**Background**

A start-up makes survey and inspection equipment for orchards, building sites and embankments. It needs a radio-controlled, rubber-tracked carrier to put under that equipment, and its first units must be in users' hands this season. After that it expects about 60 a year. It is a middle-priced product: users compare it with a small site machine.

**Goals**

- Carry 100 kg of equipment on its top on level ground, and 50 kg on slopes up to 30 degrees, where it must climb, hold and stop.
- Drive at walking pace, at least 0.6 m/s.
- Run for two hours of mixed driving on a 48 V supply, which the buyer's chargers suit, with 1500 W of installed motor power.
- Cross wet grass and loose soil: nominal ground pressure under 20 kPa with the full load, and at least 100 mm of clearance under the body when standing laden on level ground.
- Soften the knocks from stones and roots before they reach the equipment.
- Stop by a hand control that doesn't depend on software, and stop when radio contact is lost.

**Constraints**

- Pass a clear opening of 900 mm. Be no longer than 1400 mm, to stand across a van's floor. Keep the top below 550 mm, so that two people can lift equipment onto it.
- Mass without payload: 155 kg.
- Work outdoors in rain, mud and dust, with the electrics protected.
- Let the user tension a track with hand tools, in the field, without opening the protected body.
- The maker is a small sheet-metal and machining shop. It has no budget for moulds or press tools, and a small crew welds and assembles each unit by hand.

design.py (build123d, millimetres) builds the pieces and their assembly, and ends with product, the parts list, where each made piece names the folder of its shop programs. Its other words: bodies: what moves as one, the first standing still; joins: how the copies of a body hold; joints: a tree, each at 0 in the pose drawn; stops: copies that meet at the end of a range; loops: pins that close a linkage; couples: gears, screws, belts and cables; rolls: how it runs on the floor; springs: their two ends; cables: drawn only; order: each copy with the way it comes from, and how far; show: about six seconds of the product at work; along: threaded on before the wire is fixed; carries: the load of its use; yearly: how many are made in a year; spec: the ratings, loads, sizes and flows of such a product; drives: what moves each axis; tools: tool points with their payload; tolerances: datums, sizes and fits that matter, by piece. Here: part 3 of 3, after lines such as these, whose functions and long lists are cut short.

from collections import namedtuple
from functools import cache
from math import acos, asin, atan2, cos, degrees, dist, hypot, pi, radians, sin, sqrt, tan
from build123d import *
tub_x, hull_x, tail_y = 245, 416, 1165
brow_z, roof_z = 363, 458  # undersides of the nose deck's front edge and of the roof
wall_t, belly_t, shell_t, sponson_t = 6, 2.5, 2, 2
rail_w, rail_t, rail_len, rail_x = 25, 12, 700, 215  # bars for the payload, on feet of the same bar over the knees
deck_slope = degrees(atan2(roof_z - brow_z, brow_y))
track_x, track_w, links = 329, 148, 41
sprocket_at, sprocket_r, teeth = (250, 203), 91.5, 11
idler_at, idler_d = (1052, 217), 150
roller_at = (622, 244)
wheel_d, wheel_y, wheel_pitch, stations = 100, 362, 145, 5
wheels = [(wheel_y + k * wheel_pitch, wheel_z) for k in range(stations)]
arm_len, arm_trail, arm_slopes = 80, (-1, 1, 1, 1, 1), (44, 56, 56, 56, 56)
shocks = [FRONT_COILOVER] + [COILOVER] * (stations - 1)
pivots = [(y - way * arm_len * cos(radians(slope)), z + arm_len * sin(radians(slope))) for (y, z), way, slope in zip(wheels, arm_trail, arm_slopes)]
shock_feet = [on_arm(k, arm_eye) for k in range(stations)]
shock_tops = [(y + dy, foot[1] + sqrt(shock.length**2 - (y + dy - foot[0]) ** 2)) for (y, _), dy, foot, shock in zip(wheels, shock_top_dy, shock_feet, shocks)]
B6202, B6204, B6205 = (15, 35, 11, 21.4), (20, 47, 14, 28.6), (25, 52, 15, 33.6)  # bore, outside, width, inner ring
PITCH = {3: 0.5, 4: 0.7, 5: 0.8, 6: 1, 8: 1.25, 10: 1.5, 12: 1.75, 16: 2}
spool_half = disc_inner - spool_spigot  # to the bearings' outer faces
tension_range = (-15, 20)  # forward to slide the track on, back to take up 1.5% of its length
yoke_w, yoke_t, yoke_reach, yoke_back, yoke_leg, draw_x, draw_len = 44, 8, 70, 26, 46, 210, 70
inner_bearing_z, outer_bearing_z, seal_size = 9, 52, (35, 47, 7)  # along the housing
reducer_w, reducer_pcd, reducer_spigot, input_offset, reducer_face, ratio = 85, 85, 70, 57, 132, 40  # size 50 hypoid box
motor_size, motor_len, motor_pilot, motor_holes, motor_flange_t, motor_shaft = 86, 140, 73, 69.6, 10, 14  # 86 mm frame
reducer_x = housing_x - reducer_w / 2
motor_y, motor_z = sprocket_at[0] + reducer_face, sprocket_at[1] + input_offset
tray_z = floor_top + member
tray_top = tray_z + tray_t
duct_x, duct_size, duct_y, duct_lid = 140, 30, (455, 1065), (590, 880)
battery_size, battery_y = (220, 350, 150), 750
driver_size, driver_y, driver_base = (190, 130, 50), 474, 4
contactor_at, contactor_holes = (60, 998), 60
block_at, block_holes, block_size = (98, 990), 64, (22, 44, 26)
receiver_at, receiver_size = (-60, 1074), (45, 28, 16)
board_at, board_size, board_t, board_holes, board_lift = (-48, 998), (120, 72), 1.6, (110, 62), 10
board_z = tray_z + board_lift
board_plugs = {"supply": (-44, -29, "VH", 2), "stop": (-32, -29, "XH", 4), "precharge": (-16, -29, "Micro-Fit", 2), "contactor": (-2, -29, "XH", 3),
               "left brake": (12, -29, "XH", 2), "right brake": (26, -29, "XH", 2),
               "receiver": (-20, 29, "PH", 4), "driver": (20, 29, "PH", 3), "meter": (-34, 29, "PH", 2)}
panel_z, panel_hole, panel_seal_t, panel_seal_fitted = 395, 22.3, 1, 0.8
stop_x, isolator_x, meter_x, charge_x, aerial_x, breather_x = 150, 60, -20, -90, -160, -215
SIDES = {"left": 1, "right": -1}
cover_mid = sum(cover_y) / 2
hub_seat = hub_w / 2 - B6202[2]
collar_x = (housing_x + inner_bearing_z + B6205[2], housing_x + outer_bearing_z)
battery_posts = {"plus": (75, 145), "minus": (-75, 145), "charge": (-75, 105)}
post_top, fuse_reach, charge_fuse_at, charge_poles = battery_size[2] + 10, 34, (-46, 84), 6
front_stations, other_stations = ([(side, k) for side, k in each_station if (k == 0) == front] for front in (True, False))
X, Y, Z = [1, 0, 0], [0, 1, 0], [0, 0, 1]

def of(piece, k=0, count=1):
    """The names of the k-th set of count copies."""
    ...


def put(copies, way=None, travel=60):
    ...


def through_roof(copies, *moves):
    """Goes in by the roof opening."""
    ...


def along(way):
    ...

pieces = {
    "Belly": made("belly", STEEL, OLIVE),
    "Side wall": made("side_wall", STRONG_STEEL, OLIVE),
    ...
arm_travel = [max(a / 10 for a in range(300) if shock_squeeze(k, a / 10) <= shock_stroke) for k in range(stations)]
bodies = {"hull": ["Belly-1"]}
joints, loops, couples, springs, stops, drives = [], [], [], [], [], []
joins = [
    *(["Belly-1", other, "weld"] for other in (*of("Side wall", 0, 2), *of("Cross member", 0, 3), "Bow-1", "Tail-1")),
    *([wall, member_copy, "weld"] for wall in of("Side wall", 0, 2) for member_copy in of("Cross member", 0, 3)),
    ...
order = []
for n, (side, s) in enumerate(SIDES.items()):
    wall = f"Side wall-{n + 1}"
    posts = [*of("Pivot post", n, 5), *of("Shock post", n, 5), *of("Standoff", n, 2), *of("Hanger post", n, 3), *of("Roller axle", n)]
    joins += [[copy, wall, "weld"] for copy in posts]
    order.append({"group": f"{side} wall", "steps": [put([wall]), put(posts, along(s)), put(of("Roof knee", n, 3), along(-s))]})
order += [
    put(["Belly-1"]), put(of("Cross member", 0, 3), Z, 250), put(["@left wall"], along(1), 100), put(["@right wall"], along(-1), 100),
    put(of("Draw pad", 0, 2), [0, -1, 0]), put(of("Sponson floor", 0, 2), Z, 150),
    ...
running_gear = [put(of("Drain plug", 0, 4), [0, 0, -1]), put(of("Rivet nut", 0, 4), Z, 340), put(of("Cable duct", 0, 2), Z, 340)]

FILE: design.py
for n, (side, s) in enumerate(SIDES.items()):
    out, inward = along(s), along(-s)

    def one(piece):
        return of(piece, n)[0]

    def hinge(name, on, at, copies, axis=X, **more):
        bodies[name] = copies
        joints.append({"name": name, "type": "hinge", "on": on, "moves": name, "at": list(at), "axis": axis, **more})

    # Track drive
    drive_outer, drive_inner = of("Drive bearing outer", n, 2), of("Drive bearing inner", n, 2)
    hinge(f"{side} sprocket", "hull", (s * track_x, *sprocket_at),
          [*map(one, ("Drive shaft", "Hub key", "Reducer key", "Reducer wheel", "Sprocket hub", "End washer", "End screw, thread lock", "Sprocket")),
           *drive_inner, *of("Sprocket sleeve", n, 4), *of("Sprocket washer", n, 4), *of("Sprocket screw, thread lock", n, 4)])
    hinge(f"{side} rotor", "hull", (s * reducer_x, motor_y, motor_z), [*map(one, ("Motor rotor", "Reducer pinion", "Brake disc"))], Y)
    couples.append({"follows": f"{side} rotor", "drive": f"{side} sprocket", "ratio": ratio, "between": [one("Reducer pinion"), one("Reducer wheel")], "unit": True})
    # The driver's current limits give 1.8 N m lasting and 3.6 N m for seconds, through 40:1 at 92%. The brake holds 80 N m; the rated slope asks 53.
    drives.append({"joint": f"{side} sprocket", "by": [one("Motor"), one("Motor rotor")], "rated": 67, "peak": 134, "speed": 450, "brake": True})
    # Keys and lip seals grip by their own tolerances, and are drawn at their nominal sizes
    joins += [*([copy, one("Drive shaft"), "press"] for copy in (*drive_inner, one("Hub key"), one("Reducer key"))),
              *([copy, one("Bearing housing"), "glue"] for copy in drive_outer), [one("Lip seal"), one("Bearing housing"), "press"]]
    running_gear += [
        {"group": f"{side} shaft", "steps": [put([one("Drive shaft")]), put([drive_outer[0], drive_inner[0]], inward, 120), put([drive_outer[1], drive_inner[1]], out, 70),
                                             put([one("Hub key"), one("Reducer key")], Y)]},
        {"group": f"{side} housing", "steps": [put([one("Bearing housing")]), put([f"@{side} shaft"], inward, 120), put([one("Circlip")], inward, 100),
                                               put([one("Lip seal")], out), put([one("Housing gasket")], out, 110)]},
        through_roof([f"@{side} housing"], along(-s * 200), (0, 0, 20), (0, 320, 0)), put(of("Housing screw, thread lock", n, 4), out),
        # Gearbox and motor slide onto the shaft as one, and their screws are turned from outside, so they come off with the track in place.
        {"group": f"{side} drive", "steps": [
            put([*map(one, ("Reducer case", "Reducer wheel", "Reducer pinion"))]), put([one("Motor"), one("Motor rotor")], Y), put(of("Motor screw, thread lock", n, 4), Y, 150),
            put([one("Brake"), one("Brake disc")], Y), put(of("Brake screw, thread lock", n, 3), Y)]},
        through_roof([f"@{side} drive"], along(-s * 150), (0, 0, 20), (0, 320, 0)), put(of("Reducer screw, thread lock", n, 4), out, 110),
        put([one("Sprocket hub")], out), put([one("End washer")], out), put([one("End screw, thread lock")], out),
        put([one("Sprocket")], out), put(of("Sprocket sleeve", n, 4), out), put(of("Sprocket washer", n, 4), out), put(of("Sprocket screw, thread lock", n, 4), out),
    ]

    after_track = []
    for k in range(stations):
        m, name = n * stations + k, f"{side} %s {k + 1}"
        arm, hub, tube, axle, screw, nut = (of(piece, m)[0] for piece in ("Swing arm", "Arm hub", "Pivot tube", "Wheel axle", "Clevis screw", "Clevis nut"))
        body, rod, spring = (of(f"Shock {part}", other_stations.index((s, k)))[0] if k else one(f"Front shock {part}") for part in ("body", "rod", "spring"))
        bushes, rings, outer, inner, discs, washers, nuts = (of(piece, m, 2) for piece in (
            "Pivot bush", "Pivot O-ring", "Wheel bearing outer", "Wheel bearing inner", "Road wheel", "Wheel washer", "Wheel nut"))
        top, foot = Vector(s * track_x, *shock_tops[k]), Vector(s * track_x, *shock_feet[k])
        down = (foot - top).normalized()
        hinge(name % "arm", "hull", (s * track_x, *pivots[k]), [arm, hub, tube, *bushes, *rings, *outer], along(arm_trail[k]), range=[0, arm_travel[k]], holds_by="load")
        hinge(name % "wheel", name % "arm", (s * track_x, *wheels[k]), [axle, *inner, *discs, *washers, *nuts])
        hinge(name % "shock", "hull", top, [body, spring])
        bodies[name % "rod"] = [rod, screw, nut]
        joints.append({"name": name % "rod", "type": "slide", "on": name % "shock", "moves": name % "rod", "at": list(foot), "axis": list(-down)})
        loops.append({"between": [name % "rod", name % "arm"], "at": list(foot), "axis": X})
        springs.append({"copy": spring, "from": [name % "shock", list(top + down * shocks[k].seats[0])], "to": [name % "rod", list(top + down * shocks[k].seats[1])]})
        stops += [{"joint": name % "arm", "at": end, "between": [rod, body]} for end in (0, arm_travel[k])]
        couples.append({"follows": name % "wheel", "drive": f"{side} sprocket", "between": [discs[0], one("Sprocket")], "belt": one("Track")})
        joins += [[hub, arm, "weld"], [tube, arm, "weld"], *([bush, tube, "press"] for bush in bushes),
                  *([copy, hub, "glue"] for copy in outer), *([copy, axle, "press"] for copy in inner)]
        running_gear += [
            {"group": name % "station", "steps": [
                put([arm]), put([hub, tube], along(arm_trail[k])), put([bushes[0], outer[0], inner[0]], out), put([axle], inward, 120),
                put([bushes[1], outer[1], inner[1]], inward, 70), put([rings[0]], out), put([rings[1]], inward),
                put([body, rod, spring], -down), put([screw], along(1)), put([nut], along(-1)), *(put([parts[1]], inward) for parts in (discs, washers, nuts))]},
            put(["@" + name % "station"], out, 180), put(of("Pivot washer", m), out, 90), put([*of("Pivot pin, thread lock", m), *of("Shock pin, thread lock", m)], out, 160),
        ]
        after_track += [put([parts[0]], out) for parts in (discs, washers, nuts)]

    # Tensioner, idler and return roller. The axle is eased by its hexagon before the draw bolt is turned.
    # With its thread and foot oiled, it is tightened to 200 N m to hold the setting
    bodies[f"{side} tensioner"] = [*map(one, ("Idler axle", "Slider", "Slider O-ring", "Axle O-ring", "Tension yoke", "Clamp nut", "Idler circlip")), *of("Idler bearing inner", n, 2)]
    joints.append({"name": f"{side} tensioner", "type": "slide", "on": "hull", "moves": f"{side} tensioner", "at": [s * tub_x, *idler_at], "axis": Y})
    hinge(f"{side} draw bolt", "hull", (s * draw_x, tail_y, idler_at[1]), [one("Draw bolt"), one("Draw nut")], Y,
          range=sorted(-end * 360 / PITCH[8] for end in tension_range))
    couples.append({"follows": f"{side} tensioner", "drive": f"{side} draw bolt", "ratio": -PITCH[8] / 360, "between": [one("Tension yoke"), one("Draw bolt")]})
    joins.append([one("Clamp nut"), one("Tension yoke"), "weld"])
    running_gear += [
        {"group": f"{side} yoke", "steps": [put([one("Tension yoke")]), put([one("Clamp nut")], inward)]},
        through_roof([f"@{side} yoke"], along(-s * 130), (0, -100, 0)),
        through_roof([one("Draw nut")], (0, -8, 0), along(-s * 130), (0, -100, 0)), put([one("Draw seal")], Y), put([one("Draw bolt")], Y, 90),
        {"group": f"{side} slider", "steps": [put([one("Slider")]), put([one("Slider O-ring")], inward), put([one("Axle O-ring")], out)]},
        put([f"@{side} slider"], out, 180), put([one("Idler axle")], out, 200),
    ]
    for kind, disc, on, at in (("Idler", "Idler", f"{side} tensioner", idler_at), ("Roller", "Return roller", "hull", roller_at)):
        name, hub = f"{side} {kind.lower()}", one(f"{kind} hub")
        discs, outer, inner = (of(piece, n, 2) for piece in (disc, f"{kind} bearing outer", f"{kind} bearing inner"))
        washers, screws = ([of(piece, 2 * n + end, 4) for end in (0, 1)] for piece in (f"{kind} washer", f"{kind} screw, thread lock"))
        hinge(name, on, (s * track_x, *at), [hub, *discs, *outer, *washers[0], *washers[1], *screws[0], *screws[1]])
        couples.append({"follows": name, "drive": f"{side} sprocket", "between": [discs[0], one("Sprocket")], "belt": one("Track")})
        joins += [[copy, hub, "press"] for copy in outer]
        running_gear += [
            {"group": name, "steps": [put([hub]), put([outer[0], inner[0]], out), put([outer[1], inner[1]], inward),
                                      put([discs[1]], inward), put(washers[1], inward), put(screws[1], inward)]},
            put(["@" + name], out, 170), put([one(f"{kind} circlip")], out),
        ]
        after_track += [put([discs[0]], out), put(washers[0], out), put(screws[0], out)]
    # The endless track slides on from the side before the outer discs; it is drawn as one rigid loop
    running_gear += [put([one("Track")], out, 180), *after_track, put(of("Hanger", n, 3), out), put(of("Hanger screw, thread lock", n, 3), out),
                     put([one("Side plate")], out), put(of("Plate washer", n, 5), out), put(of("Plate screw, thread lock", n, 5), out)]

deck_normal = [0, -sin(radians(deck_slope)), cos(radians(deck_slope))]
order += [
    *running_gear,
    put([*of("Panel seal", 0, 3), *of("Small panel seal", 0, 2)], Y), through_roof(["Panel seal-4"], (0, -120, 0)),
    put(["Emergency stop switch-1", "Emergency stop button-1"], Y), put(["Voltmeter-1", "Charge socket-1", "Aerial-1", "Breather-1"], Y),
    through_roof(of("Panel nut", 0, 3), (0, -120, 0), along(-30)), through_roof(of("Small panel nut", 0, 2), (0, -50, 0), along(100), (0, -70, 0)),
    through_roof(["Isolator-1", "Isolator key-1"], (0, -120, 0)), put(["Panel nut-4"], Y),
    {"group": "electrics", "steps": [
        put(["Tray-1"]), put([*of("Clinch nut", 0, 12), *of("Board standoff", 0, 4)], [0, 0, -1]),
        put(["Battery stop-1"], along(-1)), put(["Battery stop-2"], along(1)), put(["Motor driver-1", "Contactor-1", "Control fuses-1", "Receiver-1", "Control board-1"], Z),
        put([*of("Unit screw, thread lock", 0, 8), *of("Board screw, thread lock", 0, 4)], Z)]},
    put(["@electrics"], Z, 350), put(of("Tray screw, thread lock", 0, 4), Z, 340), put(["Battery-1"], Z, 340),
    {"group": "strap", "steps": [put(["Battery strap-1"]), put(of("Battery pad", 0, 2), [0, 0, -1], 170)]}, put(["@strap"], Z, 340), put(of("Strap screw, thread lock", 0, 4), Z, 340),
    put(["Main fuse-1", "Charge fuse-1"], Z, 200), put(["Terminal screw-1"], Z, 200),
    put(["Hatch gasket-1"], deck_normal), put(of("Gasket stop", 0, 16), deck_normal), put(["Front hatch-1"], deck_normal), put(of("Hatch screw, thread lock", 0, 16), deck_normal),
    {"group": "cover", "steps": [put(["Roof cover-1"]), put(["Cover rib-1"], [0, 0, -1]), put(["Cover rib-2"], [0, 0, -1]),
                                 put(of("Cover beam", 0, 4), [0, 0, -1]), put(["Grip cup-1"], [0, 0, -1])]},
    put(["Roof gasket-1"], Z), put(of("Gasket stop", 4, 4), Z), put(["@cover"], Z), put(of("Cover screw, thread lock", 0, 4), Z),
    put(["Transmitter-1", *of("Transmitter stick", 0, 2), "Transmitter handle-1"], Z),
]


def cable(d, colour, *corners):
    """A cable inside the hull along straight runs, bent to four diameters at each corner."""
    points = [Vector(p) for p in corners]
    ways = [(b - a).normalized() for a, b in zip(points, points[1:])]
    through = [(points[0], ways[0])]
    for corner, before, after in zip(points[1:], ways, ways[1:]):
        back = 4 * d * tan(radians(before.get_angle(after) / 2))
        through += [(corner - before * back, before), (corner + after * back, after)]
    return {"d": d, "finish": f"{colour} rubber", "through": [["hull", list(at), list(way)] for at, way in (*through, (points[-1], ways[-1]))]}


def above(terminal, z):
    return (*terminal[:2], z)


def by_duct(x, *ends):
    """From one terminal to the other along a duct; each end is (terminal, height of its crossing, y where it drops in)."""
    first, last = ([terminal, above(terminal, z), (x, y, z), (x, y, tray_z + 6)] for terminal, z, y in ends)
    return *first, *last[::-1]


def plug(name):
    return board_at[0] + board_plugs[name][0], board_at[1] + board_plugs[name][1], board_z + board_t


def behind_tail(x, depth):
    return x, tail_y + panel_seal_fitted - depth, panel_z


cell_plus, cell_minus, cell_charge = ((x, battery_y + y, tray_top + post_top) for x, y in battery_posts.values())
fuse_out = (cell_plus[0], cell_plus[1] - fuse_reach, cell_plus[2] + driver_base + 22)
charge_in, charge_out = ((charge_fuse_at[0], battery_y + charge_fuse_at[1] + y, tray_top + battery_size[2] + 14) for y in (-15, 15))
charge_minus = (cell_charge[0] - charge_poles, *cell_charge[1:])
contactor_in, contactor_out = ((contactor_at[0] + x, contactor_at[1], tray_top + 66) for x in (11, -11))
contactor_coil = (contactor_at[0] - 21, contactor_at[1], tray_top + 30)
isolator_in, isolator_out = (behind_tail(isolator_x + x, 52 + 2 * panel_seal_fitted) for x in (-12, 12))
driver_top, receiver_top, motor_top = tray_top + driver_size[2], tray_top + receiver_size[2], motor_z + 50

driver_plus, driver_minus, driver_bus = ((x, driver_y + 48, driver_top) for x in (28, -28, 0))
receiver_plug, receiver_aerial = ((receiver_at[0] + x, receiver_at[1], receiver_top) for x in (12, -15))
control_in, control_out, precharge_in, precharge_out = ((block_at[0] + x, block_at[1] + y, tray_top + block_size[2]) for x in (5, -5) for y in (15, -15))

# Rails
#   48 V power, 40 A rated, 80 A for seconds: battery - 60 A fuse on its plus post - isolator - contactor - driver, in 10 mm2; minus runs from battery to driver.
#   48 V control, 1 A: contactor's input - 3 A fuse - control board, with 2 A on the board; the board feeds the voltmeter.
#   48 V stop rail: watchdog's switch on the control board - stop button - contactor coil and both brakes, so either cuts the drives.
#     The watchdog is a timer separate from the controller, and opens its switch when the controller's pulses stop for 0.1 s.
#   Precharge, 0.1 A at rest: stop rail - 0.5 A slow fuse - high-side switch - diode - 22 ohm - 3 A fuse - contactor's output.
#     The controller opens the switch if the bus isn't at 90% in 0.5 s. The diode keeps the driver's side from holding the contactor in.
#   5 V, 0.5 A: converter on the control board, for its controller and the receiver.
#   Charging, 54.6 V 5 A: tail socket - 7.5 A fuse on the battery - its charge port, behind its protection board.
#     Minus runs from the socket to the port's second pole. It works with the key out.
# Loads
#   Each motor: one 50 A channel of the driver by 3 x 4 mm2; its Hall sensors and thermistor: the same channel by a screened seven-core lead.
#   The controller ramps starts and stops at 1 m/s2 and lets the brakes close at rest; only the stop button and the watchdog drop them on the move.
#   Each brake and the contactor: a low-side switch on the control board, by a two-core lead.
#     The brakes' switches take their gate voltage from the stop rail and open as it falls, without the controller; a suppressor takes their current, so that they close before the vehicle gains speed downhill.
#   Receiver: 5 V, ground and two servo channels by a four-core lead to the control board, and coax to the aerial. Driver: RS-485 from the control board.
# The long runs lie in the ducts, so the battery lifts out past them; the ties that bundle the short ones are left out
cables = [
    cable(7, "red", fuse_out, above(fuse_out, panel_z), (isolator_in[0], 960, panel_z), isolator_in),
    cable(7, "red", isolator_out, (isolator_out[0], contactor_in[1], panel_z), contactor_in),
    cable(7, "red", *by_duct(duct_x - 6, (contactor_out, 250, 950), (driver_plus, 238, 545))),
    cable(7, "black", *by_duct(6 - duct_x, (cell_minus, 345, 930), (driver_minus, 238, 545))),
    cable(4, "violet", *by_duct(-duct_x - 1, (plug("driver"), 230, 1045), (driver_bus, 225, 574))),
    cable(2.5, "red", contactor_in, (contactor_in[0] + 12, control_in[1] - 8, 228), above(control_in, 228), control_in),
    cable(2.5, "red", control_out, above(control_out, 195), (control_out[0], 946, 195), (plug("supply")[0], 946, 195), above(plug("supply"), 195), plug("supply")),
    cable(2.5, "black", cell_minus, (cell_minus[0] - 10, 915, 322), (plug("supply")[0] + 4, plug("supply")[1], 322), Vector(plug("supply")) + (4, 0, 0)),
    cable(2.5, "orange", contactor_out, (contactor_out[0] + 8, 1022, 228), above(precharge_in, 222), precharge_in),
    cable(2.5, "orange", precharge_out, above(precharge_out, 205), (precharge_out[0], 946, 205), (plug("precharge")[0], 946, 205),
          above(plug("precharge"), 205), plug("precharge")),
    cable(4, "grey", plug("contactor"), above(plug("contactor"), 205), (-10, contactor_coil[1], 205), (15, *contactor_coil[1:]), contactor_coil),
    cable(4, "yellow", plug("stop"), above(plug("stop"), 415), (stop_x, 1010, 415), behind_tail(stop_x, 90), behind_tail(stop_x, 42)),
    cable(4, "grey", plug("meter"), above(plug("meter"), 340), behind_tail(meter_x, 70), behind_tail(meter_x, 36)),
    cable(4, "red", cell_charge, above(cell_charge, 328), above(charge_in, 328), charge_in),
    cable(5, "red", charge_out, above(charge_out, 370), (-115, 900, 375), (-115, 1020, panel_z), behind_tail(charge_x, 70), behind_tail(charge_x, 24)),
    cable(4, "black", charge_minus, above(charge_minus, 362), (-123, 905, 368), (-123, 1020, panel_z), *(behind_tail(charge_x - charge_poles, depth) for depth in (70, 24))),
    cable(4, "grey", plug("receiver"), above(plug("receiver"), 195), above(receiver_plug, 195), receiver_plug),
    cable(2.5, "black", receiver_aerial, above(receiver_aerial, 220), (aerial_x, receiver_at[1], 320), behind_tail(aerial_x, 70), behind_tail(aerial_x, 14)),
]
for side, s in SIDES.items():
    socket_y, brake_lead = motor_y + motor_len - 22, (s * reducer_x, motor_y + motor_len + 24, motor_z + 42)
    cables += [
        cable(10, "orange", (s * 60, socket_y - 5, driver_top), (s * 60, socket_y - 5, 360), (s * (reducer_x - 7), socket_y - 5, 360), (s * (reducer_x - 7), socket_y - 5, motor_top)),
        cable(4, "grey", (s * 60, driver_y + 38, driver_top), (s * 60, driver_y + 38, 335), (s * (reducer_x + 9), socket_y + 8, 335), (s * (reducer_x + 9), socket_y + 8, motor_top)),
        cable(4, "black", *by_duct(s * (duct_x + 7), (brake_lead, 325, 580), (plug(f"{side} brake"), 280, 980 - 35 * s))),
    ]


def bump(k):
    return {f"{side} arm {n + 1}": 20 * (n == k) for side in SIDES for n in range(stations)}


show = [
    {"move": {"roll": 300}, "seconds": 0.8},
    *({"move": {"roll": 300 + (k + 1) * wheel_pitch, **bump(k)}, "seconds": 0.35, "steady": True} for k in range(stations + 1)),
    {"move": {"roll": 1300}, "seconds": 0.5},
    {"move": {"roll": 0}, "seconds": 2.8},
]

product = {
    "name": "Rubber-tracked outdoor robot chassis",
    "yearly": 60,
    "pieces": pieces,
    "bodies": bodies,
    "joins": joins,
    "joints": joints,
    "loops": loops,
    "couples": couples,
    "springs": springs,
    "stops": stops,
    "drives": drives,
    "cables": cables,
    "order": order,
    "rolls": {"along": [0, -1, 0], "wheels": [[f"{side} sprocket", f"Sprocket-{n + 1}"] for n, side in enumerate(SIDES)]},
    "tools": [{"on": "Payload rail-1", "at": [0, cover_mid, roof_z + shell_t + 2 * rail_t], "payload_kg": 100}],
    "carries": [{"on": of("Payload rail", 0, 2), "newtons": 1000}],
    "show": show,
    "tolerances": {
        "Drive shaft": {"features": [{"at": [0, B6205[0] / 2, z], "size": "js6", "ra": 0.8} for z in (collar_x[0] - 7, collar_x[1] + 7)]},
        "Wheel axle": {"features": [{"at": [0, B6202[0] / 2, s * (hub_seat + 5)], "size": "js6", "ra": 0.8} for s in (1, -1)]},
        "Bearing housing": {"features": [{"at": [0, 0, outer_bearing_z], "size": "JS7"}]},
        "Arm hub": {"features": [{"at": [0, 0, s * (hub_seat + 5)], "size": "JS7"} for s in (1, -1)]},
        **{name: {"features": [{"at": [0, 0, s * (spool_half - 5)], "size": "JS7"} for s in (1, -1)]} for name in ("Idler hub", "Roller hub")},
    },
    "spec": {"size": [1220, 860, None], "grams": 155000, "volts": 48, "watts": 1500, "run_hours": 2, "use": "vehicle, outdoor"},
}
